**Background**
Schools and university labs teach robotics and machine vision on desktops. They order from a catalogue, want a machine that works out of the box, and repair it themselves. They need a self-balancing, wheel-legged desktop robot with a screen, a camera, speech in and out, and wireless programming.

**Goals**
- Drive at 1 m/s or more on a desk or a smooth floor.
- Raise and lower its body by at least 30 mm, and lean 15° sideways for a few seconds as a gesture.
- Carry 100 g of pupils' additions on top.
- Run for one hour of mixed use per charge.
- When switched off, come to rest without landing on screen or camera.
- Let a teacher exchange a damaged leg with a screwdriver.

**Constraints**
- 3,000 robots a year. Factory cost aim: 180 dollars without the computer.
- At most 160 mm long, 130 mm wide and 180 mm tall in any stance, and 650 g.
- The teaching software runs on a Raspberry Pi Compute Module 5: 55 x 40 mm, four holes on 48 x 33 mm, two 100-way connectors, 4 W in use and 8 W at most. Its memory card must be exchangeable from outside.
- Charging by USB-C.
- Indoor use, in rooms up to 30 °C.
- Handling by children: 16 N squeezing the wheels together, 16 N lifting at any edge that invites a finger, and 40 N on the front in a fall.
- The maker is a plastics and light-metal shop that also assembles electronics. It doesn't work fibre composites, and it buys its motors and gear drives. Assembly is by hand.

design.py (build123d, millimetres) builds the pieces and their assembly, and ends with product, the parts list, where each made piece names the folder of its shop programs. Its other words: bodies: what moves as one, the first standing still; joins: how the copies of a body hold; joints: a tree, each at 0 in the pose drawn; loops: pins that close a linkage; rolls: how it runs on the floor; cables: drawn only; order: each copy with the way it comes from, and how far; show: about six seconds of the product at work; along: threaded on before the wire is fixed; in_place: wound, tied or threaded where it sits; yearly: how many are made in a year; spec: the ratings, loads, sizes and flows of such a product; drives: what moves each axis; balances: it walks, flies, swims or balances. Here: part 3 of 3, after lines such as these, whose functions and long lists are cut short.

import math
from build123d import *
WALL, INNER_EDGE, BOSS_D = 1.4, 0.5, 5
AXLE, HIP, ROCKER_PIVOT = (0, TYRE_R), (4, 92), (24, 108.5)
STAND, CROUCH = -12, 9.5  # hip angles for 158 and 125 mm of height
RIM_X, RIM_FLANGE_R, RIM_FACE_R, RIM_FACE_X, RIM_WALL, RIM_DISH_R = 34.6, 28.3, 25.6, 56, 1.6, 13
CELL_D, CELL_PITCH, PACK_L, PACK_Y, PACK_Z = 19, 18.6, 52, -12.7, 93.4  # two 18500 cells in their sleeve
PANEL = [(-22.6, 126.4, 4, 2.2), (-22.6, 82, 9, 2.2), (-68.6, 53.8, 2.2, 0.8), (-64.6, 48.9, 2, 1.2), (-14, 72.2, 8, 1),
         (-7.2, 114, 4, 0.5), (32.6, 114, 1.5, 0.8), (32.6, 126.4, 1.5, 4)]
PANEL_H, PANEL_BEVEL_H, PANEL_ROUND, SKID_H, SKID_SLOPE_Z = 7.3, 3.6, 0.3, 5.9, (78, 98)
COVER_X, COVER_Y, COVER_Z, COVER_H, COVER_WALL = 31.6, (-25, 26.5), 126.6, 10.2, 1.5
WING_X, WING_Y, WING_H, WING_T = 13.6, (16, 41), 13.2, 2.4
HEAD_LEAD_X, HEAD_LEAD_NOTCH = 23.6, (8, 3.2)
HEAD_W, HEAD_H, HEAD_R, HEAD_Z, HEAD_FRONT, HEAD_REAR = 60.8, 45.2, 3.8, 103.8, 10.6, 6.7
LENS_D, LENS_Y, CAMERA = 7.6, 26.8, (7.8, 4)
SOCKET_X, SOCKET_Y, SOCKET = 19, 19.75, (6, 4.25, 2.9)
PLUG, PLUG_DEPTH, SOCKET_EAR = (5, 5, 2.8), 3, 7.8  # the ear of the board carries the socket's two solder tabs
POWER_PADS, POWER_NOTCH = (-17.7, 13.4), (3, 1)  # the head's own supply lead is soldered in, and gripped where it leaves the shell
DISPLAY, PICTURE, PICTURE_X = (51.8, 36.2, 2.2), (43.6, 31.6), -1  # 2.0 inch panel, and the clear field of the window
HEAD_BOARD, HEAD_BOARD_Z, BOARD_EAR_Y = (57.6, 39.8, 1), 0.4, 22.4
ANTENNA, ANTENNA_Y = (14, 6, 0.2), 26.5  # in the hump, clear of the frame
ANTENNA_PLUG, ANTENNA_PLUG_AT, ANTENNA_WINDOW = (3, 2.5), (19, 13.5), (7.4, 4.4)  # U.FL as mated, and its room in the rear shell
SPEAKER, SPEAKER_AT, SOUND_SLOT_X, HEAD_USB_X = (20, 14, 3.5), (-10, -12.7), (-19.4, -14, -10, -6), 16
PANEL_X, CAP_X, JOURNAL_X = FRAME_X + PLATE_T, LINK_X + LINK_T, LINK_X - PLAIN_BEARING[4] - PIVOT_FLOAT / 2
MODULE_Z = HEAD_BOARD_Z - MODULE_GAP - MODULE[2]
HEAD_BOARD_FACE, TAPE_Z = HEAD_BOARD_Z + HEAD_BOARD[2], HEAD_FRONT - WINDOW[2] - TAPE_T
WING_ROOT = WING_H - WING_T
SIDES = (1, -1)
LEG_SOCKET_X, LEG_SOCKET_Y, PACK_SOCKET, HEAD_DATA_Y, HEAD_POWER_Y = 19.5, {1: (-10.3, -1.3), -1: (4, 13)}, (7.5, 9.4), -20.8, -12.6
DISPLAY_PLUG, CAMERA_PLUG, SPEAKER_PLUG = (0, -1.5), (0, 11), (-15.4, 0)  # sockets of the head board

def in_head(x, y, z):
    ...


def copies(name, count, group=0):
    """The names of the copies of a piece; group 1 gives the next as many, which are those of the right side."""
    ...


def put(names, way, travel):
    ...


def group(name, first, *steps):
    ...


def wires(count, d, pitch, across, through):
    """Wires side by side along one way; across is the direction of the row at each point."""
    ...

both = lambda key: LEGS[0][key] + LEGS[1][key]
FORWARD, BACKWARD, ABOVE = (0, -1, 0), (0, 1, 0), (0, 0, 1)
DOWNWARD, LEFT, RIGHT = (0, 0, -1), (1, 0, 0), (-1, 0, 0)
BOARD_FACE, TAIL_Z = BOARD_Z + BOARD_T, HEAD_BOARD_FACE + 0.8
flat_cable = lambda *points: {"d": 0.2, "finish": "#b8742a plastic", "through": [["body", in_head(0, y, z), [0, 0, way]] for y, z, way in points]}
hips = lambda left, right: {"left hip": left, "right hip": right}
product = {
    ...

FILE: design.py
    # Rails: the pack gives 7.4 V, 1.4 A on average and 8 A at most with all drives and the head at their peaks, through 18 AWG wires, a 15 A plug, a 10 A fuse
    #   and the power switch's MOSFET on the motion board. USB-C 5 V charges it through a boost charger. Charger and controller both read its thermistor over the third wire:
    #   over 45 C it isn't charged, over 50 C the controller throttles the head, and at 55 C it sits the robot down and has the head shut down.
    #   Motion board: 3.3 V, 0.3 A from a step-down converter for the ESP32, the IMU and the two colour lights.
    #   Head board: 7.4 V, 2.2 A peak through a 3 A fuse, a 3 A plug and two 22 AWG wires; 5 V, 3 A from a step-down converter for the compute module (4 W, 8 W at most),
    #   the amplifier and USB (0.5 A, through a resettable fuse); 3.3 V, 0.4 A for display, camera, card and microphones. The two sockets on top carry only ground, 3.3 V and signals, in the same order.
    #   Wheel driver boards: 7.4 V, 1.8 A peak each, for 1.3 A rms in the phases, through a 2 A fuse and a 2 A plug; 3.3 V from a regulator for controller and encoder.
    # Hip servos, with their own drivers, encoders and heat cut-outs: 1 A peak each through a 2 A fuse and three-wire bus leads (7.4 V, ground, data) from the motion board.
    #   Standing takes 0.15 N m; a roll of over 10 degrees takes more than their rated torque, and the controller holds it only for seconds.
    # Wheel motors: three phase wires from the bridge on their driver board, whose encoder chip faces the shaft's magnet; a three-wire bus lead runs up each leg.
    #   The driver measures the phase currents and the motor base's temperature, and takes the current back from 70 C on.
    # Display and camera: flat cables to the head board, folded long enough to be latched with the face 35 mm off. Speaker: two wires to the amplifier.
    # There are no brakes; the power switch cuts all drives.
    # Each lead has a keyed plug at one end; those under the covers are not drawn, and flat cables only as their centre lines
    "cables": [
        *both("cables"),
        *wires(3, 1.7, 1.8, [DOWNWARD] + [BACKWARD] * 6, [
            ("body", (0, PACK_Y + CELL_D / 2, 97.5), BACKWARD), ("body", (0, 5.5, 106.5), ABOVE), ("body", (7, 6.5, 113), LEFT), ("body", (17, 8, 113), LEFT),
            ("body", (23.8, 9.2, 120.2), ABOVE), ("body", (PACK_SOCKET[0] + 9.5, PACK_SOCKET[1], BOARD_FACE + 2.6), RIGHT), ("body", (*PACK_SOCKET, BOARD_FACE + 2.6), RIGHT)]),
        *wires(4, 0.8, 1, [LEFT] * 4, [
            ("body", in_head(SOCKET_X, SOCKET_Y + SOCKET[1] / 2 + PLUG[1] - PLUG_DEPTH, HEAD_BOARD_FACE + SOCKET[2] / 2), ABOVE), ("body", (21, -32.6, 132), (0.35, 1, 0)),
            ("body", (HEAD_LEAD_X - 0.3, COVER_Y[0] - 1, 127.6), (0.1, 1, -0.6)), ("body", (HEAD_LEAD_X, HEAD_DATA_Y, BOARD_FACE + 1.6), BACKWARD)]),
        *wires(2, 1.3, 1.4, [LEFT] * 5, [
            ("body", in_head(*POWER_PADS, HEAD_BOARD_Z - 0.7), ABOVE), ("body", in_head(POWER_PADS[0], HEAD_H / 2 - 0.4, HEAD_BOARD_Z - 0.7), ABOVE),
            ("body", (-19.6, -29.6, 130.2), (-0.5, 1, 0)), ("body", (-22.4, COVER_Y[0] + 0.5, 128.5), (-0.35, 1, -0.35)), ("body", (-HEAD_LEAD_X, HEAD_POWER_Y, BOARD_FACE + 3), BACKWARD)]),
        flat_cable((16, TAPE_Z - DISPLAY[2] - 0.15, -1), (-15, 6.9, -1), (-15, 5.4, 1), (-5, 5.4, 1), (0, 4.2, 1), (6, 4.2, 1), (6, TAIL_Z, -1), (DISPLAY_PLUG[1] + 4.4, TAIL_Z, -1)),
        flat_cable((LENS_Y - CAMERA[0] / 2 + 0.1, 2.6, -1), (15, 6.3, -1), (0, 6.3, -1), (0, 4.8, 1), (17.5, 4.2, 1), (17.5, TAIL_Z, -1), (CAMERA_PLUG[1] + 4.4, TAIL_Z, -1)),
        {"d": 0.8, "finish": "black rubber", "through": [
            ["body", in_head(ANTENNA_PLUG_AT[0] - ANTENNA_PLUG[0] / 2, ANTENNA_PLUG_AT[1], MODULE_Z - 1.5), list(RIGHT)], ["body", in_head(13, 13.5, MODULE_Z - 0.8), list(RIGHT)],
            ["body", in_head(7, 21, MODULE_Z - 0.8), list(ABOVE)], ["body", in_head(2, ANTENNA_Y, WALL - HEAD_REAR + 0.6), list(RIGHT)]]},
        *wires(2, 0.6, 1, [(0, 0, -1), (-1, 0, 0), (0, 0, 1)], [
            ("body", in_head(SPEAKER_AT[0] - SPEAKER[0] / 2, SPEAKER_AT[1] + 5, HEAD_BOARD_FACE + 2.6), (-1, 0, 0)), ("body", in_head(-24.5, -4, HEAD_BOARD_FACE + 2.2), ABOVE),
            ("body", in_head(SPEAKER_PLUG[0] - 2, SPEAKER_PLUG[1], HEAD_BOARD_FACE + 1.5), (1, 0, 0))])],
    "order": [
        {"put": ["Frame-1"]}, put("Foam pad-1", LEFT, 55),
        group("pack", "Battery-1", {"put": copies("Pack band", 2), "in_place": "wound"}, put("End pad-1", LEFT, 5), put("End pad-2", RIGHT, 5)),
        put("@pack", LEFT, 62), *both("order"),
        group("back", "Back cover-1", *[put(f"Lead grommet-{n + 1}", (side, 0, 0), 10) for n, side in enumerate(SIDES)], {"put": copies("Lead tie", 2), "in_place": "tied"}),
        put("@back", BACKWARD, 35), put(copies("Back screw", 2), BACKWARD, 8),
        put(copies("Low standoff", 4), ABOVE, 12), put("Motion board-1", ABOVE, 8), put(copies("High standoff", 4), ABOVE, 6),
        put("Head rear shell-1", FORWARD, 45), put(copies("Rear shell screw", 2), FORWARD, 12),
        group("head board", "Head board-1", put([*copies("Module socket", 2), *copies("Module spacer", 4), "Card socket-1"], BACKWARD, 4), put(copies("Head socket", 2), FORWARD, 4),
              put("Speaker-1", FORWARD, 4), put("Compute module-1", BACKWARD, 4), put("Thermal pad-1", BACKWARD, 3)),
        put("@head board", FORWARD, 15), put(copies("Module screw", 4), FORWARD, 15), put("Antenna-1", FORWARD, 7),
        group("face", "Head front shell-1", put("Window tape-1", FORWARD, 4), put("Window-1", FORWARD, 4), put("Display-1", BACKWARD, 14), put("Camera-1", BACKWARD, 10)),
        put("@face", FORWARD, 15), put(copies("Shell screw", 4), FORWARD, 12),
        put("Memory card-1", RIGHT, 16), put("Head plug-1", ABOVE, 6),
        put("Top cover-1", ABOVE, 14), put(copies("Cover screw", 4), ABOVE, 8), put("Top plate-1", ABOVE, 5), put(copies("Top plate screw", 4), ABOVE, 8)],
    "show": [
        {"move": hips(CROUCH, CROUCH), "seconds": 0.8}, {"move": hips(STAND, STAND), "seconds": 1.2}, {"move": {**hips(0, 0), "roll": 150}, "seconds": 1.5},
        {"move": hips(CROUCH / 2, STAND / 2), "seconds": 0.6}, {"move": hips(STAND / 2, CROUCH / 2), "seconds": 0.8}, {"move": {**hips(0, 0), "roll": 0}, "seconds": 1.5}],
    "spec": {"grams": 554, "size": [115, None, None], "volts": 7.4, "watts": 10, "run_hours": 1, "loads": [
        {"on": "Rim-1", "newtons": 16, "way": [-1, 0, 0], "at": [RIM_FACE_X, *AXLE]},
        {"on": "Top cover-1", "newtons": 16, "way": list(ABOVE), "at": [0, WING_Y[1] - 3, COVER_Z + WING_ROOT]},
        {"on": "Left panel-1", "newtons": 40, "way": [0, 0.7, 0.7], "at": [PANEL_X + SKID_H / 2, PANEL[3][0], PANEL[3][1] + 1]}]},
}
